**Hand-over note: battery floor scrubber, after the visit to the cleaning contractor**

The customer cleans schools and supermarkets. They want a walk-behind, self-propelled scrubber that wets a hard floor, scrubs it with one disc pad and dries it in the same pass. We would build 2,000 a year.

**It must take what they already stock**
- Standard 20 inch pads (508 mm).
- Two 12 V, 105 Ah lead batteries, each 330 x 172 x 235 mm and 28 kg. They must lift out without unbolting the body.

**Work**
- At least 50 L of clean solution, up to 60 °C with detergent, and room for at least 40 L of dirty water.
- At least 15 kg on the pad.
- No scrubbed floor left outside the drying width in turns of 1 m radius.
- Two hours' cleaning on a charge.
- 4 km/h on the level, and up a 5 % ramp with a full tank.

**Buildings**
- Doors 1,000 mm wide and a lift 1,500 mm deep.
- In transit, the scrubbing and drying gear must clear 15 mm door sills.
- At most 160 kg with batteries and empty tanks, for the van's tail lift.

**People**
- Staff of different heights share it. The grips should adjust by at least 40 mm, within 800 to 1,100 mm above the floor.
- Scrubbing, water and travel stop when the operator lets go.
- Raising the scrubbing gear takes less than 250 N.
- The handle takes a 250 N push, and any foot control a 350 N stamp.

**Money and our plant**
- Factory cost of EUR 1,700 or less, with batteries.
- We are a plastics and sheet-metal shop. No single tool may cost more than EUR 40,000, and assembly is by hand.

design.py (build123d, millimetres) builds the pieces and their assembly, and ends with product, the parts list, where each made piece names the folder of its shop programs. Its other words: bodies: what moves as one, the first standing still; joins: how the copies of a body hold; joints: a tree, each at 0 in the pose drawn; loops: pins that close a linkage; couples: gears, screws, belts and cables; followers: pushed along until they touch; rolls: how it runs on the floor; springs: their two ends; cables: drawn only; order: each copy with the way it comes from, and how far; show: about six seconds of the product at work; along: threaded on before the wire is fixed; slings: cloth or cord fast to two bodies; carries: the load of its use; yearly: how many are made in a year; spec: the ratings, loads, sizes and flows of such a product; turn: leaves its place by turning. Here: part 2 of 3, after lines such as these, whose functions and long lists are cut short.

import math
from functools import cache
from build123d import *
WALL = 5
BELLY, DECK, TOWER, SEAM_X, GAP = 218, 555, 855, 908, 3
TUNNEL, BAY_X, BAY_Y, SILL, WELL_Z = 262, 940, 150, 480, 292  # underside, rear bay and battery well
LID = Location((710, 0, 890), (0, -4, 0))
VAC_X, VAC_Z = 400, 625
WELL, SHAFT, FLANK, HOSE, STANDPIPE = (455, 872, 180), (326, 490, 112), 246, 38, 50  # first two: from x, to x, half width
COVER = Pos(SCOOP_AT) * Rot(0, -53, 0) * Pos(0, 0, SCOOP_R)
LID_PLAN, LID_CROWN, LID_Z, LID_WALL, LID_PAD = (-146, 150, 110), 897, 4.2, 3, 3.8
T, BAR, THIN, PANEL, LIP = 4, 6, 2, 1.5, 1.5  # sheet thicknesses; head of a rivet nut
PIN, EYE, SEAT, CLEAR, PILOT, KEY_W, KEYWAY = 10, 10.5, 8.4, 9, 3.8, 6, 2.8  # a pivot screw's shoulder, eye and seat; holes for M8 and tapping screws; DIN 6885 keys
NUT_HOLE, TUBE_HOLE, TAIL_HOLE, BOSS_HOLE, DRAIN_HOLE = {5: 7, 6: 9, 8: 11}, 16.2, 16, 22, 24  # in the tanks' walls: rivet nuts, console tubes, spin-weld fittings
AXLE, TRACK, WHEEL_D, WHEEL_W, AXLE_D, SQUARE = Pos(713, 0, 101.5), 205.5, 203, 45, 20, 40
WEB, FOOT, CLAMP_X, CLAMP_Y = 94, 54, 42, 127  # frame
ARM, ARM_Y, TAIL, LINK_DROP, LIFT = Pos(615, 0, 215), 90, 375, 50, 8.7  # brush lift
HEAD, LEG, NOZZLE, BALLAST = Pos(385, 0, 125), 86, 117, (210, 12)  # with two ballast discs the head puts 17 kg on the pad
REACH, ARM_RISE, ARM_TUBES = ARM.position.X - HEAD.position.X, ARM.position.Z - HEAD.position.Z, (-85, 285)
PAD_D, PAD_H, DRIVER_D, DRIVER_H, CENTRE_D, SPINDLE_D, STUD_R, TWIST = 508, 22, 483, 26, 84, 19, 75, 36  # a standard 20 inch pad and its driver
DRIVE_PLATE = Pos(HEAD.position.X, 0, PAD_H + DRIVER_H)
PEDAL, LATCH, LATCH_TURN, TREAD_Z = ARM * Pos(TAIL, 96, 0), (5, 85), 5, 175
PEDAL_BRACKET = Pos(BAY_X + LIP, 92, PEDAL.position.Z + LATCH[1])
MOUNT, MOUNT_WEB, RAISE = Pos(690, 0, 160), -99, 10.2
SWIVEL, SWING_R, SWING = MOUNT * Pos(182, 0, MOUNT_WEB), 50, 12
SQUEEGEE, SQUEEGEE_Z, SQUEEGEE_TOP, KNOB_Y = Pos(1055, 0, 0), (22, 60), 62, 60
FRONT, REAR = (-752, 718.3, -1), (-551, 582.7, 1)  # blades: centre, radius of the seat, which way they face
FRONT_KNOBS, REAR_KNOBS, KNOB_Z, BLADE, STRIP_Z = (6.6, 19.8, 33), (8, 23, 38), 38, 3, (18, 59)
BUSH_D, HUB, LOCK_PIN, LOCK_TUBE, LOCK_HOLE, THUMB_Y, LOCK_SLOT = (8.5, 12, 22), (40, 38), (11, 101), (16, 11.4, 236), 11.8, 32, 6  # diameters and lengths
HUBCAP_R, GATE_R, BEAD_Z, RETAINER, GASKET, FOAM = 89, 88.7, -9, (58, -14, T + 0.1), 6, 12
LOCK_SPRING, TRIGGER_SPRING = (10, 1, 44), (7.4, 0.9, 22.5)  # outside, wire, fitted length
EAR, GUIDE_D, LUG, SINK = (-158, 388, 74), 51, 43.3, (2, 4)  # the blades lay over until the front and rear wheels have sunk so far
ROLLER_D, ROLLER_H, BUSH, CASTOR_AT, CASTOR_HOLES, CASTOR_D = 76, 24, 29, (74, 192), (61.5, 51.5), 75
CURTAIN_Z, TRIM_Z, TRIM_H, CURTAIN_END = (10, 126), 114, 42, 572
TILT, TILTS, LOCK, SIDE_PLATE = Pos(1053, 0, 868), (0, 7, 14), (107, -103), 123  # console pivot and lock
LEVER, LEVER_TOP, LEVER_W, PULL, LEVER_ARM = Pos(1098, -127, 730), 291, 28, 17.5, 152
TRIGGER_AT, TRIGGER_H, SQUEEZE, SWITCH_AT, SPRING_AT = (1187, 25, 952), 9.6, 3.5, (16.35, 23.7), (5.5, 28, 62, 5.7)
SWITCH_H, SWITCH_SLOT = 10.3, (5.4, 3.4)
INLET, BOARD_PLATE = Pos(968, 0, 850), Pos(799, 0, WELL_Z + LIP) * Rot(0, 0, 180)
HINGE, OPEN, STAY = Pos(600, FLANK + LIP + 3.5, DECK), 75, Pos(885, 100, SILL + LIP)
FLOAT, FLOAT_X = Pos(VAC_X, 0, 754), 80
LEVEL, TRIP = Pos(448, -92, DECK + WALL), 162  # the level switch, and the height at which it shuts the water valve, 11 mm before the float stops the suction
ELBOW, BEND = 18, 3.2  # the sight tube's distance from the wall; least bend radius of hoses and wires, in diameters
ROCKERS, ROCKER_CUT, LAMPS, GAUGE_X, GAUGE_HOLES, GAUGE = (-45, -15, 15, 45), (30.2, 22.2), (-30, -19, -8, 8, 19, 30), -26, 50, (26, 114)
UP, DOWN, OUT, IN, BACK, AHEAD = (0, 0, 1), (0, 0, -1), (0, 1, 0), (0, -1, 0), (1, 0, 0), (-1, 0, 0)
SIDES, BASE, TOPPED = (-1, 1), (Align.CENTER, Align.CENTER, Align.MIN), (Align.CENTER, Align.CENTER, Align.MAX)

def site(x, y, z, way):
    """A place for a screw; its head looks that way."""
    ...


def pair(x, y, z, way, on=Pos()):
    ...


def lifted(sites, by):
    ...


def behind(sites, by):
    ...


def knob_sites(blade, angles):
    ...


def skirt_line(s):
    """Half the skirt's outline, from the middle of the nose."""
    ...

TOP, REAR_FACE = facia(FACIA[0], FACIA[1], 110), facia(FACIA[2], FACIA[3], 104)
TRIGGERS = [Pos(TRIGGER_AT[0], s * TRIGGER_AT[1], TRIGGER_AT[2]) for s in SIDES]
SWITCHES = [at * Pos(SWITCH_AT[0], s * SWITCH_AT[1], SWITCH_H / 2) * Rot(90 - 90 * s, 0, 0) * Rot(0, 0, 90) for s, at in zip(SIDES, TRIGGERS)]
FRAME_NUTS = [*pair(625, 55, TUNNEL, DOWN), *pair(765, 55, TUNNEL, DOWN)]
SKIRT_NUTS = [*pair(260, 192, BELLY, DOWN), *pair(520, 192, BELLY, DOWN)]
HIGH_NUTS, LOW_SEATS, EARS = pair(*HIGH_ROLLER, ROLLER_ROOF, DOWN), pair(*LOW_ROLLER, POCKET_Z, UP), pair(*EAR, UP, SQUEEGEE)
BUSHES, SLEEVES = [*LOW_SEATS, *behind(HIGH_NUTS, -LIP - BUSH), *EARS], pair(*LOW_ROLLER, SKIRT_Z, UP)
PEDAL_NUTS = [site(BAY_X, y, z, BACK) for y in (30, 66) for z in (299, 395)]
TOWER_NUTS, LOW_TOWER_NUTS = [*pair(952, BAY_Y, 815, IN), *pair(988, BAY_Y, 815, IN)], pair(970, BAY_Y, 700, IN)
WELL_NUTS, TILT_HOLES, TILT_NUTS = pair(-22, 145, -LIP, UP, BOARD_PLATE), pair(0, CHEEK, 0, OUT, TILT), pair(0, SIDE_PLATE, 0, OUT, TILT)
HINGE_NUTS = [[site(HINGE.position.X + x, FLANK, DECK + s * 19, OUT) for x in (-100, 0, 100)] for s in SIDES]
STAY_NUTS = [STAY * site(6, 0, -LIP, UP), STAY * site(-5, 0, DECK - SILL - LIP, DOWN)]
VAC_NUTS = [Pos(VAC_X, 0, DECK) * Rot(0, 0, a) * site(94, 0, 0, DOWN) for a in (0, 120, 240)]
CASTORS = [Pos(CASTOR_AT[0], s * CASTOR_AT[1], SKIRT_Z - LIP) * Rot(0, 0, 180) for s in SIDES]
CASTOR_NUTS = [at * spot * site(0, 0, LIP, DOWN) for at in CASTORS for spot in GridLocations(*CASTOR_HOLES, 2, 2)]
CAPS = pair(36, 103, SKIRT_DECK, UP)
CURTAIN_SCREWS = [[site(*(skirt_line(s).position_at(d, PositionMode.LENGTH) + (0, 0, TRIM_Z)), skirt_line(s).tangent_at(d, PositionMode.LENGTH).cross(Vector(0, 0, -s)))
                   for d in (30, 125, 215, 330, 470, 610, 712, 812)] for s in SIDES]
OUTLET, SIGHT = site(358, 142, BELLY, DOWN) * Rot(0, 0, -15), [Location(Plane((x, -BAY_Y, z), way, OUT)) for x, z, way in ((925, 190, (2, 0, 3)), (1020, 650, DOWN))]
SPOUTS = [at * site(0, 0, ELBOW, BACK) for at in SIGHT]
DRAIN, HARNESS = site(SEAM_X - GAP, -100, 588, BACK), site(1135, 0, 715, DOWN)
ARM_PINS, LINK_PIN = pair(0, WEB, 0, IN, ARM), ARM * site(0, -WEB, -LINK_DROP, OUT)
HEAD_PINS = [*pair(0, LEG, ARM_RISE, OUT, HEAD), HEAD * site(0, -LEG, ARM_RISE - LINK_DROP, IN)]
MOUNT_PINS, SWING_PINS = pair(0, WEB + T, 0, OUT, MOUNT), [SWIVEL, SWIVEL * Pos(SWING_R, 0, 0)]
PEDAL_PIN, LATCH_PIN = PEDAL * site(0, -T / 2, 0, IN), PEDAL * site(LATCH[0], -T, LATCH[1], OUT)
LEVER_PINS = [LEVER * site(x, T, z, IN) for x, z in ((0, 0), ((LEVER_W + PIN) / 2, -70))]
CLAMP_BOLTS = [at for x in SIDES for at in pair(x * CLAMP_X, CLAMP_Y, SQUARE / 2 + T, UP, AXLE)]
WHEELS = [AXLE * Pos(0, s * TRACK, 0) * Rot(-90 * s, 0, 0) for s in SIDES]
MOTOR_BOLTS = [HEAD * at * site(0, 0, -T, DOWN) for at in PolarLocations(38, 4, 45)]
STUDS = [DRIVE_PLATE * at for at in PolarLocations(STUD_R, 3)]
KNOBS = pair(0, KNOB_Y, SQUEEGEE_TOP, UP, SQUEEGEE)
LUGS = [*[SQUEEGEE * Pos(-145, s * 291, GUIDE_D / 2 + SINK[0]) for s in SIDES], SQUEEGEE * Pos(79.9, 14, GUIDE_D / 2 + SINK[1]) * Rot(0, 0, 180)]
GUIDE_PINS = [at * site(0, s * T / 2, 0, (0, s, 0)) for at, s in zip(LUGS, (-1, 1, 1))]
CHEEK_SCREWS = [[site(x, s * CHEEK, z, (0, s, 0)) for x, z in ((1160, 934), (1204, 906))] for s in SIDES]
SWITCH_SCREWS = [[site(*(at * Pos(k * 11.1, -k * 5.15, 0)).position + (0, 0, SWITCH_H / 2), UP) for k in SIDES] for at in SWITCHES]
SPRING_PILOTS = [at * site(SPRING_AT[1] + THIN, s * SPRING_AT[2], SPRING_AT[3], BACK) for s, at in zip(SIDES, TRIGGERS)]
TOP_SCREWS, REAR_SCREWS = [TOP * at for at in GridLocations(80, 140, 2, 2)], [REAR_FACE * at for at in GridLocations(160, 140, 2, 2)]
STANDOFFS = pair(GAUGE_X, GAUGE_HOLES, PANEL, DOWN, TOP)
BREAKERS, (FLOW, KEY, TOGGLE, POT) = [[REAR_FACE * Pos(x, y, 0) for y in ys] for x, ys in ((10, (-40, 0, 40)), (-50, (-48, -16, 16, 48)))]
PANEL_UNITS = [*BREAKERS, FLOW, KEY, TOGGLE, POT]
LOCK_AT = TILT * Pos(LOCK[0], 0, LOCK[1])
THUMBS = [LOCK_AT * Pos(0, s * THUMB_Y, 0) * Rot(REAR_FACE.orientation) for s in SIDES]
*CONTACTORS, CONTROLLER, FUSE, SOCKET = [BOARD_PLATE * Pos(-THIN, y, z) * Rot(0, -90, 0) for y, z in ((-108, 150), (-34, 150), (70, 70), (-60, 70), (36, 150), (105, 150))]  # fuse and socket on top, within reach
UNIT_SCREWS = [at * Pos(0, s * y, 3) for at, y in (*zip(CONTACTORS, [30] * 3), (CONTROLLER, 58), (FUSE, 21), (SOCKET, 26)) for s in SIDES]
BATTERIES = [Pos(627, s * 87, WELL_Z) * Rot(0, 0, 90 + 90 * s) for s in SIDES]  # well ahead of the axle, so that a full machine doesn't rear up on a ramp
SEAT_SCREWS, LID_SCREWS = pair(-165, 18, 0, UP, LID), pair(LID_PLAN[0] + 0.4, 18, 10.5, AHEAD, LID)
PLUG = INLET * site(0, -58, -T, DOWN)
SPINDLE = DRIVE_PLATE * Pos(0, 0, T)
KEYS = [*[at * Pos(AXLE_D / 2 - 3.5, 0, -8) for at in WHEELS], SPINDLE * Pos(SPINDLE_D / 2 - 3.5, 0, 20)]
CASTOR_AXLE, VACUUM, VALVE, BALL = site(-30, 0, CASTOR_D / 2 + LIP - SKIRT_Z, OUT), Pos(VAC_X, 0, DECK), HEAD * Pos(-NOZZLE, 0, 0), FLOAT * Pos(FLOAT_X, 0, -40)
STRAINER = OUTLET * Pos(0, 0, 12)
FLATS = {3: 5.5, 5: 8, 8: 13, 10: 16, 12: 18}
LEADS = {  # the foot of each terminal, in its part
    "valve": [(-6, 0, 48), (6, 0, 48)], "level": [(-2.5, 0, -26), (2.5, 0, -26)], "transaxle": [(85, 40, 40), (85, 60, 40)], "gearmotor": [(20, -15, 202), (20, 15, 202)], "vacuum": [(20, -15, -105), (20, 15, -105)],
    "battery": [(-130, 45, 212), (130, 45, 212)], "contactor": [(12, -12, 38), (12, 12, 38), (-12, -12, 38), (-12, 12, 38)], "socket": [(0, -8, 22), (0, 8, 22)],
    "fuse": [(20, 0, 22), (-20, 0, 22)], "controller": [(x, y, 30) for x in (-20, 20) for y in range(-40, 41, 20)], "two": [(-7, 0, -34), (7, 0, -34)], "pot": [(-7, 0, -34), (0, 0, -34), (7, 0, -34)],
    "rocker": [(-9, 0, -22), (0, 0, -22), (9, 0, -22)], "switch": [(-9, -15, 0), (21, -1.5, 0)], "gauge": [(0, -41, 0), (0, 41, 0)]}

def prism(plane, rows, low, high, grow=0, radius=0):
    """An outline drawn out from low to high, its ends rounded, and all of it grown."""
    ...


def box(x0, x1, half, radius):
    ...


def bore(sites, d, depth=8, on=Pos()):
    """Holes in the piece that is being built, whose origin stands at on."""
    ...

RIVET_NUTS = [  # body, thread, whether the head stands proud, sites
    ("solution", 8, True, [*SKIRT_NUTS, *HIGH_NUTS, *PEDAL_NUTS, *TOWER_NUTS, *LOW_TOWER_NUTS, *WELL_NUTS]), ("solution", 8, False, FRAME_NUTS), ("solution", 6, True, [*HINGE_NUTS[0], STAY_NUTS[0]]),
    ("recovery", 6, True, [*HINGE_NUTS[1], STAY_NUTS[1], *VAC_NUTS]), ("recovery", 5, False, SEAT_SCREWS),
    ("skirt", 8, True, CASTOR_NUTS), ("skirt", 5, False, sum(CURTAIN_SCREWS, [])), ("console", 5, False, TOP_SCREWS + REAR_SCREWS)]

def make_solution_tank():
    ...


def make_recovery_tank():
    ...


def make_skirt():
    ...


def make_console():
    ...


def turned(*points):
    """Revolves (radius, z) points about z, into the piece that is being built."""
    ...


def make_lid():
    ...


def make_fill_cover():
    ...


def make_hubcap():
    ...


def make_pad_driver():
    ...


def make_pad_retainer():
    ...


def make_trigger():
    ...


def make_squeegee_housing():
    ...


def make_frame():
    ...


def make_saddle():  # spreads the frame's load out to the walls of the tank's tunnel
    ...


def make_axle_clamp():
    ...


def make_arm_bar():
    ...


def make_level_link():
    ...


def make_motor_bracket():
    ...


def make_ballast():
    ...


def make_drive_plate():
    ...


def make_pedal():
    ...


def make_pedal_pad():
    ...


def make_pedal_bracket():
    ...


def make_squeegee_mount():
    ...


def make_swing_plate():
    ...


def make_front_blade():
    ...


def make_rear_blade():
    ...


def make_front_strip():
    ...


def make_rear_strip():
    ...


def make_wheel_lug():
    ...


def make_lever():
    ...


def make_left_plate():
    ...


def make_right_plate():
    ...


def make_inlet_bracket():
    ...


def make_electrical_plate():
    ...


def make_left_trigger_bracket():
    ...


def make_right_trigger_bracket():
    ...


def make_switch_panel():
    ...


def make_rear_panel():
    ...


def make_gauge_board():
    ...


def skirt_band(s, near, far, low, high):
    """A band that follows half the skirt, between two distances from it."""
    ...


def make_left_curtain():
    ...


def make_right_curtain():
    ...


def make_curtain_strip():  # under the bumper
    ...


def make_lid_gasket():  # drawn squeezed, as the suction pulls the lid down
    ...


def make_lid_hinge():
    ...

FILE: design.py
# ---- Turned and sawn pieces, rings and springs
def ring(outer, inner, length):
    with BuildPart() as p:
        Cylinder(outer / 2, length, align=BASE)
        Hole(inner / 2)
    return p.part


def make_inlet_gasket():
    return ring(62, HOSE - 2, FOAM)


def make_motor_seat():
    return ring(120, STANDPIPE - 6, FOAM)


def make_arm_tube():
    return ring(25, 21, 2 * ARM_Y - BAR)

def make_pivot_tube():
    return ring(*LOCK_TUBE[:2], 2 * (SIDE_PLATE - T))


def make_inlet_tube():
    return ring(HOSE, HOSE - 3, 55)


def make_standpipe():
    return ring(STANDPIPE, STANDPIPE - 6, FLOAT.position.Z + 10 - VAC_Z)


def coil(outer, wire, length):
    return ring(outer, outer - 2 * wire, length)


def make_lock_spring():
    return coil(*LOCK_SPRING)


def make_trigger_spring():
    return coil(*TRIGGER_SPRING)


def make_lock_tube():
    with BuildPart() as p:
        add(Pos(0, 0, -LOCK_TUBE[2] / 2) * ring(*LOCK_TUBE))
        with BuildSketch(Plane.YZ):
            with GridLocations(0, 2 * THUMB_Y - LOCK_SLOT, 1, 2):
                SlotCenterToCenter(LOCK_SLOT, 6, rotation=90)
        extrude(amount=10, mode=Mode.SUBTRACT)
    return p.part


def make_lock_pin():
    r, length = LOCK_PIN[0] / 2, LOCK_PIN[1]
    with BuildPart() as p:
        turned((0, 0), (r, 0), (r, length - 1), (r - 1, length), (0, length))
        bore([site(0, 0, THUMB_Y - LOCK_SPRING[2] / 2, BACK)], 5)
    return p.part


def make_roller_bush():
    hole, neck, flange = [d / 2 for d in BUSH_D]
    with BuildPart() as p:
        turned((hole, 0), (flange, 0), (flange, T), (neck, T), (neck, BUSH - 0.5), (neck - 0.5, BUSH), (hole, BUSH))
    return p.part


def make_drive_hub():
    r, high = HUB[0] / 2, HUB[1]
    with BuildPart() as p:
        turned((SPINDLE_D / 2, 0), (r, 0), (r, high - 1), (r - 1, high), (SPINDLE_D / 2, high))
        with Locations((SPINDLE_D / 2, 0, 0)):
            Box(2 * KEYWAY, KEY_W + 0.06, 80, mode=Mode.SUBTRACT)
    return p.part


# ---- Bought parts, to their outside sizes
def hexagon(flats, high, z=0):
    with BuildSketch(Plane.XY.offset(z)) as s:
        RegularPolygon(flats / 2, 6, major_radius=False)
    extrude(s.sketch, high)


def shank(d, length):
    turned((0, 0), (d / 2, 0), (d / 2, 0.6 - length), (d / 2 - 0.6, -length), (0, -length))


def block(x, y, z, at=(0, 0, 0), mode=Mode.ADD):
    with Locations(at):
        Box(x, y, z, align=BASE, mode=mode)


def studs(points, d, length):
    with Locations(*points):
        Cylinder(d / 2, length, align=BASE)


def make_rod(d, length):
    with BuildPart() as p:
        shank(d, length)
    return p.part


@cache
def make_flange_bolt(d, length):
    with BuildPart() as p:
        shank(d, length)
        turned((0, 0), (d + 1, 0), (d + 1, 1.2), (0, d / 2))
        hexagon(FLATS[d], d)
    return p.part


@cache
def make_button_screw(d, length, head, high):
    with BuildPart() as p:
        shank(d, length)
        Cylinder(head / 2, high, align=BASE)
        fillet(p.edges().sort_by(Axis.Z)[-1], 0.75 * high)
        with BuildSketch(Plane.XY.offset(high)):
            RegularPolygon(0.31 * d, 6, major_radius=False)
        extrude(amount=-high / 2, mode=Mode.SUBTRACT)
    return p.part


@cache
def make_shoulder_screw(d, shoulder, thread, length):
    with BuildPart() as p:
        shank(thread, length)
        turned((0, 0), (d / 2, 0), (d / 2, shoulder), (0.8 * d, shoulder), (0.8 * d, shoulder + 0.7 * d), (0, shoulder + 0.7 * d))
        with BuildSketch(Plane.XY.offset(shoulder + 0.7 * d)):
            RegularPolygon(d / 4, 6, major_radius=False)
        extrude(amount=-0.4 * d, mode=Mode.SUBTRACT)
    return p.part


@cache
def make_nut(d, high, collar=0):
    with BuildPart() as p:
        hexagon(FLATS[d], high)
        Cylinder(0.45 * FLATS[d], high + collar, align=BASE)
        Hole(d / 2)
    return p.part


@cache
def make_rivet_nut(d, proud):
    r, head = NUT_HOLE[d] / 2 + 0.04, [(d / 2, LIP), (d, LIP), (d, 0)] if proud else [(d / 2, 0)]
    with BuildPart() as p:  # without the collar that folds up behind the wall, or a flush one's countersink
        turned(*head, (r, 0), (r, -22), (0, -22), (0, -21), (d / 2, -21))
    return p.part


@cache
def make_knob(d, length, across, high, lobes):
    """Thumb screws and star knobs."""
    with BuildPart() as p:
        shank(d, length)
        Cylinder(d - 0.5, high / 2, align=BASE)
        with BuildSketch(Plane.XY.offset(high / 2)):
            Circle(across / 2)
            with PolarLocations(0.56 * across, lobes):
                Circle(across / lobes, mode=Mode.SUBTRACT)
        extrude(amount=high / 2)
    return p.part


def make_key():
    with BuildPart() as p:
        with BuildSketch(Plane.YZ):
            SlotOverall(25, KEY_W, rotation=90)
        extrude(amount=KEY_W)
    return p.part


def make_tank_fitting(hole, bore_d, *spout):
    """Spin-weld fittings: a pilot in the wall, a flange on it, and a spout of (radius, z) points."""
    with BuildPart() as p:
        turned((0, -WALL), (hole / 2, -WALL), (hole / 2, 0), (hole / 2 + 5, 0), (hole / 2 + 5, 5), *spout, (0, spout[-1][1]))
        Hole(bore_d / 2)
    return p.part


def make_hose_tail(hole, hose):
    return make_tank_fitting(hole, min(hole, hose) - 4, (hose / 2, 5), (hose / 2, 20), (hose / 2 + 0.6, 20), (hose / 2 - 0.6, 27))

def make_elbow_tail():
    r = TAIL_HOLE / 2
    with BuildPart() as p:
        turned((0, -WALL), (r, -WALL), (r, 0), (r + 5, 0), (r + 5, 5), (r, 5), (r, ELBOW + r), (0, ELBOW + r))
        with Locations(site(0, 0, ELBOW, BACK)):
            Cylinder(6.5, 36, align=BASE)
            Cylinder(4.5, 36, align=BASE, mode=Mode.SUBTRACT)
        with Locations((0, 0, ELBOW + 5.5)):
            Cylinder(5, 40, align=TOPPED, mode=Mode.SUBTRACT)
    return p.part


def make_hose_clip(d):
    with BuildPart() as p:
        Cylinder(d / 2 + 0.7, 9, align=BASE)
        block(8, 14, 9, (d / 2 + 3, 0, 0))
        Hole(d / 2)
    return p.part


def make_strainer():
    with BuildPart() as p:
        shank(16, 16)
        Cylinder(18, 36, align=BASE)
        with Locations(site(0, 0, 22, BACK)):
            Cylinder(6.5, 40, align=BASE)
            Cylinder(4.5, 40, align=BASE, mode=Mode.SUBTRACT)
        with Locations((0, 0, 27)):
            Cylinder(6, 50, align=TOPPED, mode=Mode.SUBTRACT)
    return p.part


def make_valve():
    with BuildPart() as p:
        shank(12, 20)
        block(26, 26, 48)
        studs(LEADS["valve"], 3, 5)
        with Locations(site(0, 0, 12, OUT)):
            Cylinder(6.5, 36, align=BASE)
            Cylinder(3.5, 36, align=BASE, mode=Mode.SUBTRACT)
        with Locations((0, 0, 18)):
            Cylinder(4, 42, align=TOPPED, mode=Mode.SUBTRACT)
    return p.part


def make_wheel(d, width, eye):
    """Wall rollers and the squeegee's wheels."""
    r, half = d / 2, width / 2
    face = [(eye / 2, half), (0.34 * r, half), (0.38 * r, half - 3), (0.66 * r, half - 3), (0.72 * r, half), (r - 3, half), (r - 0.8, half - 0.9), (r, half - 3)]
    with BuildPart() as p:
        turned(*face, *[(x, -z) for x, z in face[::-1]])
    return p.part


def make_drive_wheel():
    r, half = WHEEL_D / 2, WHEEL_W / 2
    with BuildPart() as p:
        turned((AXLE_D / 2, -25), (22, -25), (24, -8), (85, -8), (85, -half), (r - 5, -half), (r, 4 - half), (r, half - 4), (r - 5, half), (HUBCAP_R, half), (HUBCAP_R, half + BEAD_Z + 1.2),
               (HUBCAP_R + 0.9, half + BEAD_Z), (HUBCAP_R + 0.9, half - 12), (85, half - 12), (85, 2), (24, 2), (22, 9.5), (AXLE_D / 2, 9.5))
        with BuildSketch(*[Plane(Rot(0, 0, 10 * k + 5 * row) * Pos(r - 2, 0, 8.5 * row) * Rot(0, 90, 0)) for k in range(36) for row in range(-2, 3)]):  # diamond tread
            Polygon((6.5, 0), (0, 6.8), (-6.5, 0), (0, -6.8), align=None)
        extrude(amount=3, mode=Mode.SUBTRACT)
        block(2 * KEYWAY, KEY_W, 60, (AXLE_D / 2, 0, -30), Mode.SUBTRACT)
    return p.part


def make_transaxle():
    with BuildPart() as p:
        with BuildSketch(Plane.XZ):
            RectangleRounded(SQUARE, SQUARE, 5)
        extrude(amount=179, both=True)
        with BuildSketch(Plane.XZ.offset(34)):  # gear case
            Circle(58)
            with Locations((85, 0)):
                Circle(43)
            make_hull()
        extrude(amount=44)
        with Locations(site(85, 22, 0, OUT)):  # motor
            Cylinder(41, 112)
        studs(LEADS["transaxle"], 6, 10)
        bore([site(0, 0, 0, OUT)], AXLE_D + 0.1, 200)
    return p.part


def make_axle():
    with BuildPart() as p:
        with Locations(site(0, 0, 0, OUT)):
            Cylinder(AXLE_D / 2 - 0.02, 2 * TRACK + 19)
        with Locations(*pair(0, TRACK - 25, 0, IN)):  # collars
            Cylinder(13, 1.2, align=BASE)
        add([AXLE.inverse() * at * make_key() for at in KEYS[:2]], mode=Mode.SUBTRACT)
        bore(lifted(WHEELS, 9.5), 8, 22, AXLE)
    return p.part


def make_gearmotor():
    with BuildPart() as p:
        turned((SPINDLE_D / 2 + 0.05, -T), (20.8, -T), (20.8, 0), (52, 0), (52, 70), (49, 74), (49, 190), (40, 202), (0, 202), (0, 30), (SPINDLE_D / 2 + 0.05, 30))
        studs(LEADS["gearmotor"], 6, 10)
        block(30, 40, 16, (-10, 0, 202))  # the suppressor's housing
        bore(lifted(MOTOR_BOLTS, -T), 10, 22, HEAD)
    return p.part


def make_spindle():
    with BuildPart() as p:
        Cylinder(SPINDLE_D / 2 - 0.02, HEAD.position.Z + 30 - PAD_H - DRIVER_H - T, align=BASE)
        add(SPINDLE.inverse() * KEYS[2] * make_key(), mode=Mode.SUBTRACT)
        bore([Pos()], 8, 20)
    return p.part


def make_pad():
    with BuildPart() as p:
        turned((CENTRE_D / 2 + 1, 10.5), (CENTRE_D / 2 + 17, 10.5), (CENTRE_D / 2 + 30, 0), (PAD_D / 2, 0), (PAD_D / 2, PAD_H), (CENTRE_D / 2 + 1, PAD_H))
    return p.part


def make_castor_plate():
    with BuildPart() as p:
        with BuildSketch():
            RectangleRounded(77, 67, 6)
            with GridLocations(*CASTOR_HOLES, 2, 2):
                Circle(4.1, mode=Mode.SUBTRACT)
        extrude(amount=-2.5)
        turned((0, 0), (18, -2.5), (23, -7), (5, -7), (5, -14.1), (7, -14.1), (7, -16), (0, -16))
    return p.part


def make_castor_fork():
    with BuildPart() as p:
        add(prism(Plane.XZ, [(25, -11.5, 1), (25, -20, 4), (-25, -71, 9), (-43, -61, 9), (-25, -11.5, 1)], -18.5, 18.5))
        block(100, 32, 70, (0, 0, -84), Mode.SUBTRACT)
        turned((5.1, -7), (23, -7), (25, -11.5), (5.1, -11.5))
        Hole(5.1)
        with Locations(CASTOR_AXLE):
            Cylinder(4, 37)
    return p.part


def make_trim():
    with BuildPart() as p:
        add(skirt_band(-1, BLADE, 15, -TRIM_H / 2, TRIM_H / 2))
        chamfer([e for e in p.edges() if abs(e.center().Z) > 20 and skirt_line(-1).distance_to(Vector(*tuple(e @ 0.5)[:2])) > 14], 3)
        add(skirt_band(-1, 0, 9, -9.3, 9.3), mode=Mode.SUBTRACT)
        bore(CURTAIN_SCREWS[0][-2:], 10, 20, Pos(0, 0, TRIM_Z))
    return p.part


def make_plug(d, head, high):
    with BuildPart() as p:
        turned((0, -8), (d / 2 - 1, -8), (d / 2 + 0.3, -5.4), (d / 2, -WALL - 0.1), (d / 2, 0), (head / 2, 0), (head / 2 - 0.8, high), (0, high))
    return p.part


def make_strain_relief():
    with BuildPart() as p:
        turned((8.5, 12), (11, 12), (12, 2), (15, 2), (15, 0), (12.4, 0), (12.4, -WALL - 0.1), (13.2, -WALL - 0.1), (12, -8), (8.5, -8))
    return p.part


def make_grip():
    with BuildPart() as p:
        add(prism(Plane.XY, [(-16, -18, 2), (-16, -88, 15), (16, -88, 15), (16, -18, 2)], -5, 5, radius=1.5))
        block(LEVER_W - 0.8, 68, BAR - 0.6, (0, -34, 0.3 - BAR / 2), Mode.SUBTRACT)  # stretched over the bar
    return p.part


def make_leaf(s):
    """A leaf of the piano hinge; the lower one holds the pin."""
    with BuildPart() as p:
        block(300, 1.5, 30, (0, -2.75, 15 * s - 15))
        with Locations(site(0, 0, 0, BACK)):
            Cylinder(3.5, 300)
        with Locations(*[(30 * k + 15 * s, 0, 0) for k in range(-4, 5, 2)]):
            Box(30.2, 7.4, 7.4, mode=Mode.SUBTRACT)
        with Locations(site(0, 0, 0, BACK)):
            Cylinder(2 + 0.03 * (s > 0), 300, mode=Mode.SUBTRACT if s > 0 else Mode.ADD)
        bore(HINGE_NUTS[s > 0], 6.5, on=HINGE)
    return p.part


def make_stay():
    high = DECK - SILL - 2 * LIP - 0.75
    with BuildPart() as p:
        with BuildSketch(Plane.YZ):
            with BuildLine():
                Polyline((12, 0.75), (-64, 0.75))
                JernArc((-64, 0.75), (-1, 0), (high - 0.75) / 2, -180)
                Polyline((-64, high), (12, high))
                offset(amount=0.75)
            make_face()
        extrude(amount=15, both=True)
        bore(STAY_NUTS, 6.5, on=STAY)
    return p.part


def make_vacuum_motor():
    with BuildPart() as p:
        turned((0, -95), (38, -95), (45, -85), (45, -4.5), (72.5, -4.5), (72.5, 56), (66, 62), (22, 62), (22, 15), (0, 15))
        with PolarLocations(84, 3):
            block(38, 18, 3, (0, 0, -4.5))
        bore(VAC_NUTS, 6.6, on=VACUUM)
        bore([site(0, 0, 32, OUT)], 30, 80)  # exhaust
        studs(LEADS["vacuum"], 5, 10)
    return p.part


def make_float_cage():
    with BuildPart() as p:
        add(prism(Plane.XY, box(-29, FLOAT_X + 29, 29, 28), 0, 38.5))
        add(prism(Plane.XY, box(-22, FLOAT_X + 22, 22, 21), 10, 36), mode=Mode.SUBTRACT)
        bore([Pos()], STANDPIPE + 0.1, 10)
        with Locations((FLOAT_X, 0, 0)):
            Cylinder(23, 62, align=TOPPED)
            Cylinder(19.5, 59, align=TOPPED, mode=Mode.SUBTRACT)
            Cylinder(15, 24, mode=Mode.SUBTRACT)
        for size in ((50, 16), (16, 50)):
            block(*size, 52, (FLOAT_X, 0, -55), Mode.SUBTRACT)
    return p.part


def make_level_switch():
    with BuildPart() as p:  # drawn with its float up
        turned((0, -20), (5, -20), (5, 0), (10, 0), (10, 5), (4, 5), (4, TRIP - 13), (14, TRIP - 13), (14, TRIP + 13), (7, TRIP + 13), (7, TRIP + 18), (0, TRIP + 18))
        studs(LEADS["level"], 2, 8)
    return p.part


def make_battery():  # BCI group 31, 330 x 172 x 235
    with BuildPart() as p:
        block(324, 166, 190)
        block(330, 172, 22, (0, 0, 190))
        studs(LEADS["battery"], 16, 23)
    return p.part


def make_unit(kind, length, width, high):
    """Contactors, speed controller, fuse holder and charging socket: a case on a screw flange."""
    with BuildPart() as p:
        block(length, width + 24, 3)
        block(length, width, high)
        bore([Pos(0, s * (width / 2 + 6), 0) for s in SIDES], 5.5)
        studs(LEADS[kind], 5, 8)
    return p.part


def make_panel_unit(kind, width, stem=0):
    """A case behind the panel with an M12 bush, and a button or the bore for a stem."""
    with BuildPart() as p:
        block(width, 16, 26, (0, 0, -26))
        Cylinder(6, 10, align=BASE)
        Cylinder(3.05, 22 - 12 * stem, align=BASE, mode=Mode.SUBTRACT if stem else Mode.ADD)
        studs(LEADS[kind], 3, 8)
    return p.part


def make_stem(bow):
    with BuildPart() as p:
        Cylinder(3, 14, align=BASE)
        block(*bow, 12, (0, 0, 12))
    return p.part


def make_control_knob():
    with BuildPart() as p:
        Cone(14, 12, 17, align=BASE)
        add(Pos(0, 0, -11) * make_stem((4, 4)), mode=Mode.SUBTRACT)
    return p.part


def make_rocker_case():
    with BuildPart() as p:
        block(32, 25, 2)
        block(ROCKER_CUT[0] - 0.2, ROCKER_CUT[1] - 0.2, 16, (0, 0, -16))
        block(ROCKER_CUT[0] + 0.8, 8, 2, (0, 0, -PANEL - 2))  # latches
        block(26.4, 19.4, 12, (0, 0, -6), Mode.SUBTRACT)
        studs(LEADS["rocker"], 3, 6)
        bore([site(0, 0, 0, OUT)], 3.1, 10.5)
    return p.part


def make_rocker():
    with BuildPart() as p:
        add(prism(Plane.XZ, [(-11.5, -2, 1), (11.5, -2, 1), (11.5, 6, 1), (0, 4.5, 20), (-11.5, 6, 1)], -9.5, 9.5))
        with Locations(site(0, 0, 0, OUT)):
            Cylinder(1.5, 20.8)
    return p.part


def make_microswitch():
    with BuildPart() as p:
        Box(27.8, 15.9, SWITCH_H)
        bore([Pos(k * 11.1, -k * 5.15, 0) for k in SIDES], 3.1)
        bore([site(6.3, 8, 0, OUT)], 3.4, 5.45)
        with Locations((-9, -11.5, 0)):
            Box(0.5, 9, 4.8)
        with Locations((17.5, 4.5, 0), (17.5, -1.5, 0)):
            Box(9, 0.5, 4.8)
    return p.part


def make_plunger():
    with BuildPart() as p:
        Cylinder(1.6, 6, align=TOPPED)
        fillet(p.edges().sort_by(Axis.Z)[-1], 1)
    return p.part


# ---- Fasteners and fittings: stage of assembly, body, piece, places
def bolted(stage, nuts, grip, piece="Bolt M8x25", body="frame"):
    return [(stage, body, piece, lifted(nuts, LIP + grip))]


def pinned(stage, body, sites, piece="Pivot screw", nut="Lock nut M8", grip=T):
    return [(stage, body, piece, sites), (stage, body, nut, behind(sites, grip))]


def capped(stage, body, sites, piece):
    return [(stage, body, "Washer", sites), (stage, body, piece, lifted(sites, 2))]


FITTINGS = [  # bolts and machine screws that have no lock nut carry a locking patch
    *[(stage, {"recovery": "tank", "console": "console"}.get(stage, "frame"), f"{'Rivet' if proud else 'Flush'} nut M{d}", sites) for stage, d, proud, sites in RIVET_NUTS], ("tails", "frame", "Hose tail", SIGHT),
    ("clips", "frame", "Tube end", lifted(SPOUTS, 19)), ("clips", "frame", "Hose clip", [*lifted(SPOUTS, 23), STRAINER * site(27, 0, 22, BACK)]), ("valve clip", "head", "Hose clip", [VALVE * site(0, 23, 12, OUT)]), ("valve", "head", "Panel nut", behind([VALVE], T)),
    ("frame", "frame", "Bolt M8x25", lifted(FRAME_NUTS, 2 * T)), *pinned("arm", "frame", [*ARM_PINS, LINK_PIN]), *pinned("head pins", "head", HEAD_PINS), ("head", "head", "Bolt M10x45", lifted(MOTOR_BOLTS, 2 * BALLAST[1])),
    *pinned("pedal", "pedal", [PEDAL_PIN]), *bolted("latch", PEDAL_NUTS, T), *pinned("latch", "frame", [LATCH_PIN]),
    *pinned("swing", "mount", SWING_PINS), *pinned("mount", "frame", MOUNT_PINS),
    *pinned("axle", "frame", CLAMP_BOLTS, "Bolt M8x20", grip=2 * T + 1), *capped("wheels", "axle", lifted(WHEELS, 9.5), "Screw M8x20"),
    *[("spindle", "brush", piece, behind([DRIVE_PLATE], 2 * k)) for k, piece in enumerate(("Washer", "Spring washer", "Screw M8x20"))], *pinned("studs", "brush", STUDS, "Drive stud"),
    ("skirt", "frame", "Hole cap", CAPS), *bolted("castors", CASTOR_NUTS, 2.5, "Screw M8x20"), ("curtains", "frame", "Screw M5x20", lifted(sum(CURTAIN_SCREWS, []), BLADE + PANEL)),
    *capped("low rollers", "frame", lifted(LOW_SEATS, BUSH), "Screw M8x80"), *capped("low rollers", "frame", behind(SLEEVES, 0), "Lock nut M8"),
    *bolted("skirt on", SKIRT_NUTS, WALL), *bolted("skirt on", HIGH_NUTS, BUSH + WALL, "Bolt M8x55"),
    ("blades", "squeegee", "Thumb screw", lifted(knob_sites(FRONT, FRONT_KNOBS) + knob_sites(REAR, REAR_KNOBS), BLADE + THIN)),
    *[(f"guide {k + 1}", "squeegee", "Wheel screw", [at]) for k, at in enumerate(GUIDE_PINS)], ("guide nuts", "squeegee", "Lock nut M8", behind(GUIDE_PINS, T)),
    *capped("ears", "squeegee", lifted(EARS, BUSH), "Screw M8x45"), ("knobs", "squeegee", "Star knob", lifted(KNOBS, BAR)),
    ("spacers", "frame", "Console spacer", lifted(TILT_HOLES, 0.5)), ("tilt", "frame", "Lock nut M10", TILT_NUTS), *pinned("lever", "frame", LEVER_PINS),
    *[row for k in (0, 1) for row in (*pinned(f"switch {k}", "console", SWITCH_SCREWS[k], "Screw M3x20", "Lock nut M3", SWITCH_H + THIN), (f"switch {k}", "console", "Tapping screw", [SPRING_PILOTS[k]]))],
    ("cheeks", "console", "Tapping screw", sum(CHEEK_SCREWS, [])), ("triggers", "console", "Trigger screw", TRIGGERS), ("trigger nuts", "console", "Lock nut M5", behind(TRIGGERS, THIN)),
    ("standoffs", "console", "Standoff", STANDOFFS), ("gauge", "console", "Screw M3x6", lifted(STANDOFFS, 9.6)), ("rear", "console", "Panel nut", lifted(PANEL_UNITS, PANEL)),
    ("panels", "console", "Screw M5x20", lifted(TOP_SCREWS + REAR_SCREWS, PANEL)), *[("panels", f"lock {k + 1}", "Thumb pin", lifted([THUMBS[k]], 45)) for k in (0, 1)],
    *bolted("towers", TOWER_NUTS, 2 * T), *bolted("towers", LOW_TOWER_NUTS, T), *pinned("units", "frame", behind(UNIT_SCREWS, 3 + THIN), "Screw M5x16", "Lock nut M5", 3 + THIN),
    *bolted("well", WELL_NUTS, THIN, "Bolt M8x20"), *bolted("vacuum", VAC_NUTS, 3, "Screw M6x20", "tank"), ("level", "tank", "Lock nut M10", behind([LEVEL], WALL)),
    ("lid", "lid", "Screw M5x16", lifted(LID_SCREWS, BLADE + 0.1)), ("lid nuts", "lid", "Washer M5", behind(LID_SCREWS, LID_PAD + 0.1)), ("lid nuts", "lid", "Lock nut M5", behind(LID_SCREWS, LID_PAD + 1.1)), ("seat", "tank", "Screw M5x20", lifted(SEAT_SCREWS, BLADE)),
    *[row for k, body in enumerate(("frame", "tank")) for row in bolted("hinge", [*HINGE_NUTS[k], STAY_NUTS[k]], 1.5, "Screw M6x20", body)]]
FITTED = [(stage, body, piece, at) for stage, body, piece, sites in FITTINGS for at in sites]
NAMES = [f"{row[2]}-{[r[2] for r in FITTED[:k + 1]].count(row[2])}" for k, row in enumerate(FITTED)]

def places(piece):
    return [at for _, _, name, at in FITTED if name == piece]


NORMAL = (REAR_FACE * Pos(0, 0, 1)).position - REAR_FACE.position
LOCK_PINS = [Location(Plane(LOCK_AT.position, NORMAL, (0, s, 0))) for s in SIDES]
ROCKER_AT = [TOP * Pos(12, y, PANEL) for y in ROCKERS]

GAUGE_AT = TOP * Pos(GAUGE_X, 0, PANEL - 9.6)
ROLLERS, GUIDES = lifted(BUSHES, T + 0.4 + ROLLER_H / 2), lifted(GUIDE_PINS, 12.5)
PLUNGERS = [at * site(6.3, 10.75, 0, OUT) for at in SWITCHES]
SPRINGS = [at * site(SPRING_AT[0], s * SPRING_AT[2], SPRING_AT[3], BACK) for s, at in zip(SIDES, TRIGGERS)]
TRIMS = [Pos(0, 0, TRIM_Z) * Rot(a, 0, 0) for a in (0, 180)]

if __name__ == "__main__":
    assembly = Compound(children=[
        make_solution_tank(),  # Solution tank-1
        make_recovery_tank(),  # Recovery tank-1
        make_skirt(),  # Skirt-1
        make_console(),  # Console-1
        LID * make_lid(),  # Lid-1
        LID * Pos(0, 0, LID_Z) * make_lid_gasket(),  # Lid gasket-1
        LID * make_lid_hinge(),  # Lid hinge-1
        COVER * make_fill_cover(),  # Fill cover-1
        make_saddle(),  # Saddle-1
        AXLE * make_frame(),  # Frame-1
        *[AXLE * Pos(0, s * CLAMP_Y, 0) * make_axle_clamp() for s in SIDES],  # Axle clamp
        AXLE * make_transaxle(),  # Transaxle-1
        AXLE * make_axle(),  # Axle-1
        *[at * make_key() for at in KEYS],  # Shaft key
        *[at * wheel for wheel in [make_drive_wheel()] for at in WHEELS],  # Drive wheel
        *[at * make_hubcap() for at in lifted(WHEELS, WHEEL_W / 2)],  # Hubcap
        *[ARM * Pos(0, s * ARM_Y, 0) * make_arm_bar() for s in SIDES],  # Arm bar
        *[ARM * site(x, BAR / 2 - ARM_Y, 0, OUT) * make_arm_tube() for x in ARM_TUBES],  # Arm tube
        ARM * Pos(0, -ARM_Y, -LINK_DROP) * make_level_link(),  # Level link-1
        HEAD * make_motor_bracket(),  # Motor bracket-1
        *[HEAD * Pos(0, 0, -T - k * BALLAST[1]) * make_ballast() for k in (0, 1)],  # Ballast
        HEAD * make_gearmotor(),  # Brush motor-1
        SPINDLE * make_spindle(),  # Spindle-1
        SPINDLE * make_drive_hub(),  # Drive hub-1
        DRIVE_PLATE * make_drive_plate(),  # Drive plate-1
        DRIVE_PLATE * Pos(0, 0, -DRIVER_H) * make_pad_driver(),  # Pad driver-1
        DRIVE_PLATE * Pos(0, 0, -DRIVER_H) * make_pad_retainer(),  # Pad retainer-1
        Pos(HEAD.position.X, 0, 0) * make_pad(),  # Pad-1
        VALVE * make_valve(),  # Solenoid valve-1
        OUTLET * make_tank_fitting(BOSS_HOLE, 16, (BOSS_HOLE / 2 + 4, 12)),  # Outlet boss-1
        STRAINER * make_strainer(),  # Strainer-1
        PEDAL * make_pedal(),  # Pedal-1
        PEDAL * Pos(0, 0, TREAD_Z) * make_pedal_pad(),  # Pedal pad-1
        PEDAL_BRACKET * make_pedal_bracket(),  # Pedal bracket-1
        MOUNT * make_squeegee_mount(),  # Squeegee mount-1
        SWIVEL * Pos(0, 0, 1) * make_swing_plate(),  # Swing plate-1
        SQUEEGEE * make_squeegee_housing(),  # Squeegee housing-1
        SQUEEGEE * Pos(FRONT[0], 0, 0) * make_front_blade(),  # Front blade-1
        SQUEEGEE * Pos(FRONT[0], 0, 0) * make_front_strip(),  # Front strip-1
        SQUEEGEE * Pos(REAR[0], 0, 0) * make_rear_blade(),  # Rear blade-1
        SQUEEGEE * Pos(REAR[0], 0, 0) * make_rear_strip(),  # Rear strip-1
        *[at * make_wheel_lug() for at in LUGS],  # Wheel lug
        *[at * make_wheel(GUIDE_D, 24, PIN + 0.2) for at in GUIDES],  # Squeegee wheel
        *[at * make_roller_bush() for at in BUSHES],  # Roller bush
        *[at * make_wheel(ROLLER_D, ROLLER_H, 12.3) for at in ROLLERS],  # Wall roller
        *[at * ring(12, 8.4, 34) for at in SLEEVES],  # Roller sleeve
        *[at * make_castor_plate() for at in CASTORS],  # Castor plate
        *[at * make_castor_fork() for at in CASTORS],  # Castor fork
        *[at * CASTOR_AXLE * make_wheel(CASTOR_D, 25, 8.2) for at in CASTORS],  # Castor wheel
        make_left_curtain(),  # Left curtain-1
        make_right_curtain(),  # Right curtain-1
        *[at * make_curtain_strip() for at in TRIMS],  # Curtain strip
        *[at * make_trim() for at in TRIMS],  # Bumper trim
        TILT * make_left_plate(),  # Left plate-1
        TILT * make_right_plate(),  # Right plate-1
        TILT * site(0, T - SIDE_PLATE, 0, OUT) * make_pivot_tube(),  # Pivot tube-1
        TILT * site(0, 137.5, 0, OUT) * make_rod(10, 275),  # Pivot rod-1
        LEVER * make_lever(),  # Lever-1
        LEVER * Pos(0, 0, LEVER_TOP) * make_grip(),  # Lever grip-1
        LOCK_PINS[1] * make_lock_tube(),  # Lock tube-1
        *[at * make_lock_pin() for at in lifted(LOCK_PINS, 22)],  # Lock pin
        LOCK_PINS[1] * Pos(0, 0, -22) * make_lock_spring(),  # Lock spring-1
        TRIGGERS[0] * make_left_trigger_bracket(),  # Left trigger bracket-1
        TRIGGERS[1] * make_right_trigger_bracket(),  # Right trigger bracket-1
        *[at * Pos(0, 0, 5) * Rot(a, 0, 0) * make_trigger() for at, a in zip(TRIGGERS, (0, 180))],  # Trigger
        *[at * make_trigger_spring() for at in SPRINGS],  # Trigger spring
        *[at * make_microswitch() for at in SWITCHES],  # Microswitch
        *[at * make_plunger() for at in PLUNGERS],  # Switch plunger
        TOP * make_switch_panel(),  # Switch panel-1
        *[at * make_rocker_case() for at in ROCKER_AT],  # Rocker case
        *[at * Rot(0, -10, 0) * make_rocker() for at in ROCKER_AT],  # Rocker
        GAUGE_AT * make_gauge_board(),  # Gauge board-1
        REAR_FACE * make_rear_panel(),  # Rear panel-1
        *[at * make_panel_unit("two", 30) for at in BREAKERS[:2]],  # Motor breaker
        BREAKERS[2] * make_panel_unit("two", 30),  # Control breaker-1
        TOGGLE * make_panel_unit("two", 28),  # Reverse switch-1
        KEY * make_panel_unit("two", 22, True),  # Key switch-1
        KEY * make_stem((11, 2)),  # Key-1
        POT * make_panel_unit("pot", 24, True),  # Potentiometer-1
        POT * make_stem((4, 4)),  # Potentiometer shaft-1
        FLOW * make_panel_unit("pot", 30, True),  # Flow timer-1
        FLOW * make_stem((4, 4)),  # Timer shaft-1
        *[at * make_control_knob() for at in lifted([POT, FLOW], 11)],  # Control knob
        HARNESS * make_strain_relief(),  # Strain relief-1
        BOARD_PLATE * make_electrical_plate(),  # Electrical plate-1
        *[at * make_unit("contactor", 44, 48, 38) for at in CONTACTORS],  # Contactor
        CONTROLLER * make_unit("controller", 70, 104, 30),  # Speed controller-1
        FUSE * make_unit("fuse", 64, 30, 22),  # Main fuse-1
        SOCKET * make_unit("socket", 48, 40, 22),  # Charging socket-1
        *[at * make_battery() for at in BATTERIES],  # Battery
        INLET * make_inlet_bracket(),  # Inlet bracket-1
        INLET * Pos(0, 0, -55) * make_inlet_tube(),  # Inlet tube-1
        INLET * make_inlet_gasket(),  # Inlet gasket-1
        PLUG * make_plug(20, 33, 30),  # Drain plug-1
        DRAIN * make_hose_tail(DRAIN_HOLE, 32),  # Drain tail-1
        DRAIN * Pos(0, 0, 5) * ring(40, 32, 25),  # Drain cuff-1
        DRAIN * Pos(0, 0, 9) * make_hose_clip(39.6),  # Drain clip-1
        VACUUM * make_vacuum_motor(),  # Vacuum motor-1
        VACUUM * Pos(0, 0, 62) * make_motor_seat(),  # Motor seat-1
        Pos(VAC_X, 0, VAC_Z) * make_standpipe(),  # Standpipe-1
        FLOAT * make_float_cage(),  # Float cage-1
        BALL * Sphere(19),  # Float ball-1
        LEVEL * make_level_switch(),  # Level switch-1
        HINGE * make_leaf(-1),  # Lower leaf-1
        HINGE * make_leaf(1),  # Upper leaf-1
        STAY * make_stay(),  # Stay strap-1
        *[at * make_rivet_nut(8, True) for at in places("Rivet nut M8")],  # Rivet nut M8
        *[at * make_rivet_nut(6, True) for at in places("Rivet nut M6")],  # Rivet nut M6
        *[at * make_rivet_nut(8, False) for at in places("Flush nut M8")],  # Flush nut M8
        *[at * make_rivet_nut(5, False) for at in places("Flush nut M5")],  # Flush nut M5
        *[at * make_flange_bolt(8, 20) for at in places("Bolt M8x20")],  # Bolt M8x20
        *[at * make_flange_bolt(8, 25) for at in places("Bolt M8x25")],  # Bolt M8x25
        *[at * make_flange_bolt(8, 55) for at in places("Bolt M8x55")],  # Bolt M8x55
        *[at * make_flange_bolt(10, 45) for at in places("Bolt M10x45")],  # Bolt M10x45
        *[at * make_button_screw(8, 20, 14, 4.4) for at in places("Screw M8x20")],  # Screw M8x20
        *[at * make_button_screw(8, 45, 14, 4.4) for at in places("Screw M8x45")],  # Screw M8x45
        *[at * make_button_screw(8, 80, 14, 4.4) for at in places("Screw M8x80")],  # Screw M8x80
        *[at * make_button_screw(6, 20, 10.5, 3.3) for at in places("Screw M6x20")],  # Screw M6x20
        *[at * make_button_screw(5, 16, 9.5, 2.75) for at in places("Screw M5x16")],  # Screw M5x16
        *[at * make_button_screw(5, 20, 9.5, 2.75) for at in places("Screw M5x20")],  # Screw M5x20
        *[at * make_button_screw(3, 6, 5.7, 1.65) for at in places("Screw M3x6")],  # Screw M3x6
        *[at * make_button_screw(3, 20, 5.7, 1.65) for at in places("Screw M3x20")],  # Screw M3x20
        *[at * make_button_screw(4.8, 16, 9.1, 4) for at in places("Tapping screw")],  # Tapping screw
        *[at * make_shoulder_screw(PIN, 8, 8, 13) for at in places("Pivot screw")],  # Pivot screw
        *[at * make_shoulder_screw(PIN, T + 0.5, 8, 13) for at in places("Drive stud")],  # Drive stud
        *[at * make_shoulder_screw(PIN, 25, 8, 13) for at in places("Wheel screw")],  # Wheel screw
        *[at * make_shoulder_screw(6, 10, 5, 9.5) for at in places("Trigger screw")],  # Trigger screw
        *[at * make_nut(10, 8.4, 3) for at in places("Lock nut M10")],  # Lock nut M10
        *[at * make_nut(8, 6.8, 2.4) for at in places("Lock nut M8")],  # Lock nut M8
        *[at * make_nut(5, 4.7, 1.5) for at in places("Lock nut M5")],  # Lock nut M5
        *[at * make_nut(3, 2.4, 1.6) for at in places("Lock nut M3")],  # Lock nut M3
        *[at * make_nut(12, 6) for at in places("Panel nut")],  # Panel nut
        *[at * ring(24, 8.4, 2) for at in places("Washer")],  # Washer
        *[at * ring(10, 5.3, 1) for at in places("Washer M5")],  # Washer M5
        *[at * ring(14.8, 8.1, 2) for at in places("Spring washer")],  # Spring washer
        *[at * ring(4.2, 3, 8) for at in places("Standoff")],  # Standoff
        *[at * make_knob(6, 16, 22, 11, 12) for at in places("Thumb screw")],  # Thumb screw
        *[at * make_knob(5, 50, 16, 10, 12) for at in places("Thumb pin")],  # Thumb pin
        *[at * make_knob(8, 20, 40, 26, 7) for at in places("Star knob")],  # Star knob
        *[at * make_elbow_tail() for at in places("Hose tail")],  # Hose tail
        *[at * ring(17.3, 13, 17) for at in places("Tube end")],  # Tube end
        *[at * make_hose_clip(17) for at in places("Hose clip")],  # Hose clip
        *[at * ring(25, TUBE_HOLE, 10) for at in places("Console spacer")],  # Console spacer
        *[at * make_plug(13, 16.5, 1.5) for at in places("Hole cap")],  # Hole cap
    ])


def xyz(at, *offset):
    return [round(v, 3) for v in (at * Pos(*offset or (0, 0, 0))).position]


def heading(at, *way):
    return [round(v, 5) for v in (at * Pos(*way or UP)).position - at.position]


def many(name, n=2):
    return [f"{name}-{k + 1}" for k in range(n)]


def ones(names):
    return [f"{name}-1" for name in names.split(", ")]


def named(stage=None, body=None, piece=""):
    return [n for n, row in zip(NAMES, FITTED) if stage in (None, row[0]) and body in (None, row[1]) and row[2].startswith(piece)]


def made(material, finish, names):
    return {name: {"folder": name.lower().replace(" ", "_"), "material": material, "finish": finish} for name in names.split(", ")}


def bought(what, material, finish, grams, *threads):
    return {"bought": what, "material": material, "finish": finish, "grams": grams, "threads": list(threads)}


def thread(male, d, a, b, pitch=None, on=Pos()):
    return {"male": male, "d": d, "pitch": pitch or {5: 0.8, 6: 1, 8: 1.25, 10: 1.5}[d], "from": xyz(on, 0, 0, a), "to": xyz(on, 0, 0, b)}


def steel(what, grams, *threads):
    return bought(what, "zinc steel", "zinc steel", grams, *threads)


def stainless(what, grams, *threads):
    return bought(f"{what}, stainless A2", "stainless steel 304", BRIGHT, grams, *threads)


def plastic(what, grams, *threads):
    return bought(what, "PA6", "black plastic", grams, *threads)


def hinge(name, on, at, axis=None, **more):
    return {"name": name, "type": "hinge", "on": on, "moves": name, "at": xyz(at), "axis": axis or heading(at), **more}


def slide(name, on, at, axis, travel, **more):
    return {**hinge(name, on, at, axis, **more), "type": "slide", "range": [0, travel]}


def put(names, way=None, travel=60, **more):
    return {"put": names if isinstance(names, list) else [n if n[0] == "@" or n[-1].isdigit() else f"{n}-1" for n in names.split(", ")], **({"from": way, "travel": travel} if way else {}), **more}


def sides(name, travel=60):
    return [put(f"{name}-{k + 1}", (0, s, 0), travel) for k, s in enumerate(SIDES)]


def fit(stage, *then):
    """Each fastener of a stage comes out along its own axis, and then by any further moves."""
    travel = {"Bolt M8x55": 60, "Screw M8x80": 85, "Screw M8x45": 50, "Bolt M10x45": 50, "Thumb pin": 55, "Screw M8x20": 110, "Bolt M8x20": 30, "Bolt M8x25": 35, "Wheel screw": 38, "Lock nut M8": 12, "Lock nut M5": 12, "Washer M5": 12}
    return [put([n], path=[heading(at, 0, 0, travel.get(piece, 24)), *then]) for n, (of, _, piece, at) in zip(NAMES, FITTED) if of == stage]


def group(name, steps, way=None, travel=60, **more):
    return [{"group": name, "steps": steps}, put(f"@{name}", way, travel, **more)]


# ---- Wiring. A unit is (terminals, place, body, corners of the way from it to the electrical plate); each net is wired from terminal to terminal
LAY_X, OVER_PLATE = WELL[1] - 8, ("frame", (858, -25, 525))
LOOM = [("console", xyz(HARNESS, 0, 0, -75)), ("console", xyz(HARNESS, 0, 0, 50)), ("frame", (1040, 45, 600)), ("frame", (935, -25, 525)), OVER_PLATE]
OVER = [("frame", (453, 15, 440)), ("frame", (453, 15, 532)), ("frame", (800, 15, 532)), OVER_PLATE]
SWITCH_TABS = (14, 0, -7), (20, 0, 0)  # the trigger switches' wires run out past their brackets' edges before they turn
UNITS = {
    **{f"B{k + 1}": ("battery", at, "frame", [OVER_PLATE]) for k, at in enumerate(BATTERIES)},
    **{name: (kind, at, "frame", []) for name, kind, at in (*zip(("K1", "K2", "K3"), ["contactor"] * 3, CONTACTORS), ("F0", "fuse", FUSE), ("X", "socket", SOCKET))},
    "U": ("controller", CONTROLLER, "frame", [("frame", (LAY_X, 70, 400))]),
    **{f"F{k + 1}": ("two", at, "console", LOOM) for k, at in enumerate(BREAKERS)}, **{f"T{k + 1}": ("switch", at, "console", LOOM) for k, at in enumerate(SWITCHES)},
    **{name: ("rocker", at, "console", LOOM) for name, at in zip(("main", "vac", "brush", "water"), ROCKER_AT)},
    "key": ("two", KEY, "console", LOOM), "reverse": ("two", TOGGLE, "console", LOOM), "pot": ("pot", POT, "console", LOOM), "flow": ("pot", FLOW, "console", LOOM), "gauge": ("gauge", GAUGE_AT, "console", LOOM),
    "M1": ("transaxle", AXLE, "frame", [("frame", (830, 20, 243)), ("frame", (952, 0, 243)), ("frame", (952, -15, 500)), OVER_PLATE]), "M2": ("vacuum", VACUUM, "tank", OVER), "level": ("level", LEVEL, "tank", OVER[1:]), "M3": ("gearmotor", HEAD, "head", OVER),
    "Y": ("valve", VALVE, "head", [("head", (345, 66, 185)), ("head", (440, 66, 240)), ("frame", (446, 66, 330)), *OVER])}

NETS = {  # by wire diameter: 13, 3.3 and 1.3 mm2 of copper. Drawn without the slack that the moving parts get
    (8, "red"): ["B2.1 B1.0", "B1.1 F0.0", "F0.1 K1.0 K2.0 K3.0", "F0.1 X.1", "K1.1 U.0"], (8, "black"): ["B2.0 U.1 X.0"],
    (5, "red"): ["U.2 M1.0", "K2.1 F1.0", "F1.1 M2.0", "K3.1 F2.0", "F2.1 M3.0", "K2.0 F3.0"], (5, "black"): ["U.3 M1.1", "M2.1 U.1", "M3.1 U.1"],
    (2.5, "red"): ["F3.1 key.0", "key.1 main.0", "K1.2 main.1 vac.0 T1.0 T2.0 gauge.0", "vac.1 K2.2", "T1.1 T2.1 water.0 brush.0 U.4", "brush.1 K3.2", "water.1 level.0", "level.1 flow.0", "flow.1 Y.0",
                   "pot.0 U.5", "pot.1 U.6", "pot.2 U.7", "reverse.0 U.8", "reverse.1 U.9"],
    (2.5, "black"): ["Y.1 U.1 K1.3 K2.3 K3.3 flow.2 main.2 vac.2 brush.2 water.2 gauge.1"]}


def laid(d, finish, *route):
    """A wire or hose by its ends and corners, each (body, point); the corners are rounded to BEND."""
    bodies, points = [body for body, _ in route], [Vector(p) for _, p in route]
    ways = [(b - a).normalized() for a, b in zip(points, points[1:])]
    through = [(bodies[0], points[0], ways[0])]
    for body, p, u, v in zip(bodies[1:], points[1:], ways, ways[1:]):
        half = math.radians(u.get_angle(v)) / 2
        leg, cut = BEND * d * math.tan(half), BEND * d * (1 / math.cos(half) - 1)
        through += [(body, p - u * leg, u), (body, p + (v - u).normalized() * cut, (u + v).normalized()), (body, p + v * leg, v)]
    return {"d": d, "finish": finish, "through": [[body, xyz(Pos(p)), xyz(Pos(way))] for body, p, way in (*through, (bodies[-1], points[-1], ways[-1]))]}


def lead(terminal, d):
    """A wire's end and its way to the plate. It leaves the console's tabs straight, and studs by a ring lug that is bent to point along it."""
    unit, k = terminal.split(".")
    kind, at, body, way = UNITS[unit]
    x, y, z = LEADS[kind][int(k)]
    end = Vector(xyz(at, x, y, z + 6 * (z > 0)))
    tab = Vector(SWITCH_TABS[int(k)]) if kind == "switch" else Vector(heading(at, *DOWN)) * 6 * d
    return [(body, end), *[(body, end + tab)] * (body == "console")], way


def wire(a, b, d, colour):
    (start, out), (end, back) = lead(a, d), lead(b, d)
    middle = (start[0][1] + end[0][1]) / 2
    arch = [("frame", (LAY_X, middle.Y, middle.Z))] * (not out + back)  # over the other studs of the plate
    return laid(d, f"{colour} rubber", *start, *arch, *[p for p in out + back[::-1] if (p in out) != (p in back)], *end[::-1])


def hose(d, finish, start, end, *between):
    return {"d": d, "finish": finish, "through": [[start[0], xyz(start[1]), heading(start[1])], *between, [end[0], xyz(end[1]), heading(end[1], *DOWN)]]}


GREY, DARK, BLACK, BRIGHT = "#8d9297 plastic", "#3b3f44 plastic", "black paint", "stainless steel"
FINE, LATCHED, TIMER = thread(True, 12, 1, 10, 1), ["Pedal-1", *named("latch", piece="Pivot")], "pulse timer 24 V 2 A, set by its shaft from 10 to 100 % duty"
GEARMOTOR = "gearmotor 24 V 300 W, 200 rpm, with EMC suppressor: a choke in each lead and 4.7 nF from each brush to the can"
product = {
    "name": "Walk-behind battery floor scrubber, 20 inch", "yearly": 2000,
    "pieces": {
        **made("HDPE", GREY, "Solution tank, Recovery tank, Console, Standpipe"), **made("HDPE", DARK, "Skirt"), **made("copolyester", "clear", "Lid"),
        **made("PP", DARK, "Fill cover, Hubcap, Pad driver, Pad retainer"), **made("PA6-GF30", "black plastic", "Trigger"), **made("aluminium A356", BLACK, "Squeegee housing"),
        **made("mild steel S235", BLACK, "Frame, Saddle, Axle clamp, Arm bar, Arm tube, Level link, Motor bracket, Ballast, Pedal bracket, Squeegee mount, Swing plate, Left plate, Right plate, Switch panel, Rear panel"),
        **made("structural steel S355", BLACK, "Pedal, Lever"), **made("structural steel S355", "zinc steel", "Drive plate"),
        **made("mild steel S235", "zinc steel", "Drive hub, Electrical plate, Left trigger bracket, Right trigger bracket, Lock tube, Pivot tube"), **made("free-cutting steel 11SMnPb30", "zinc steel", "Lock pin, Roller bush"),
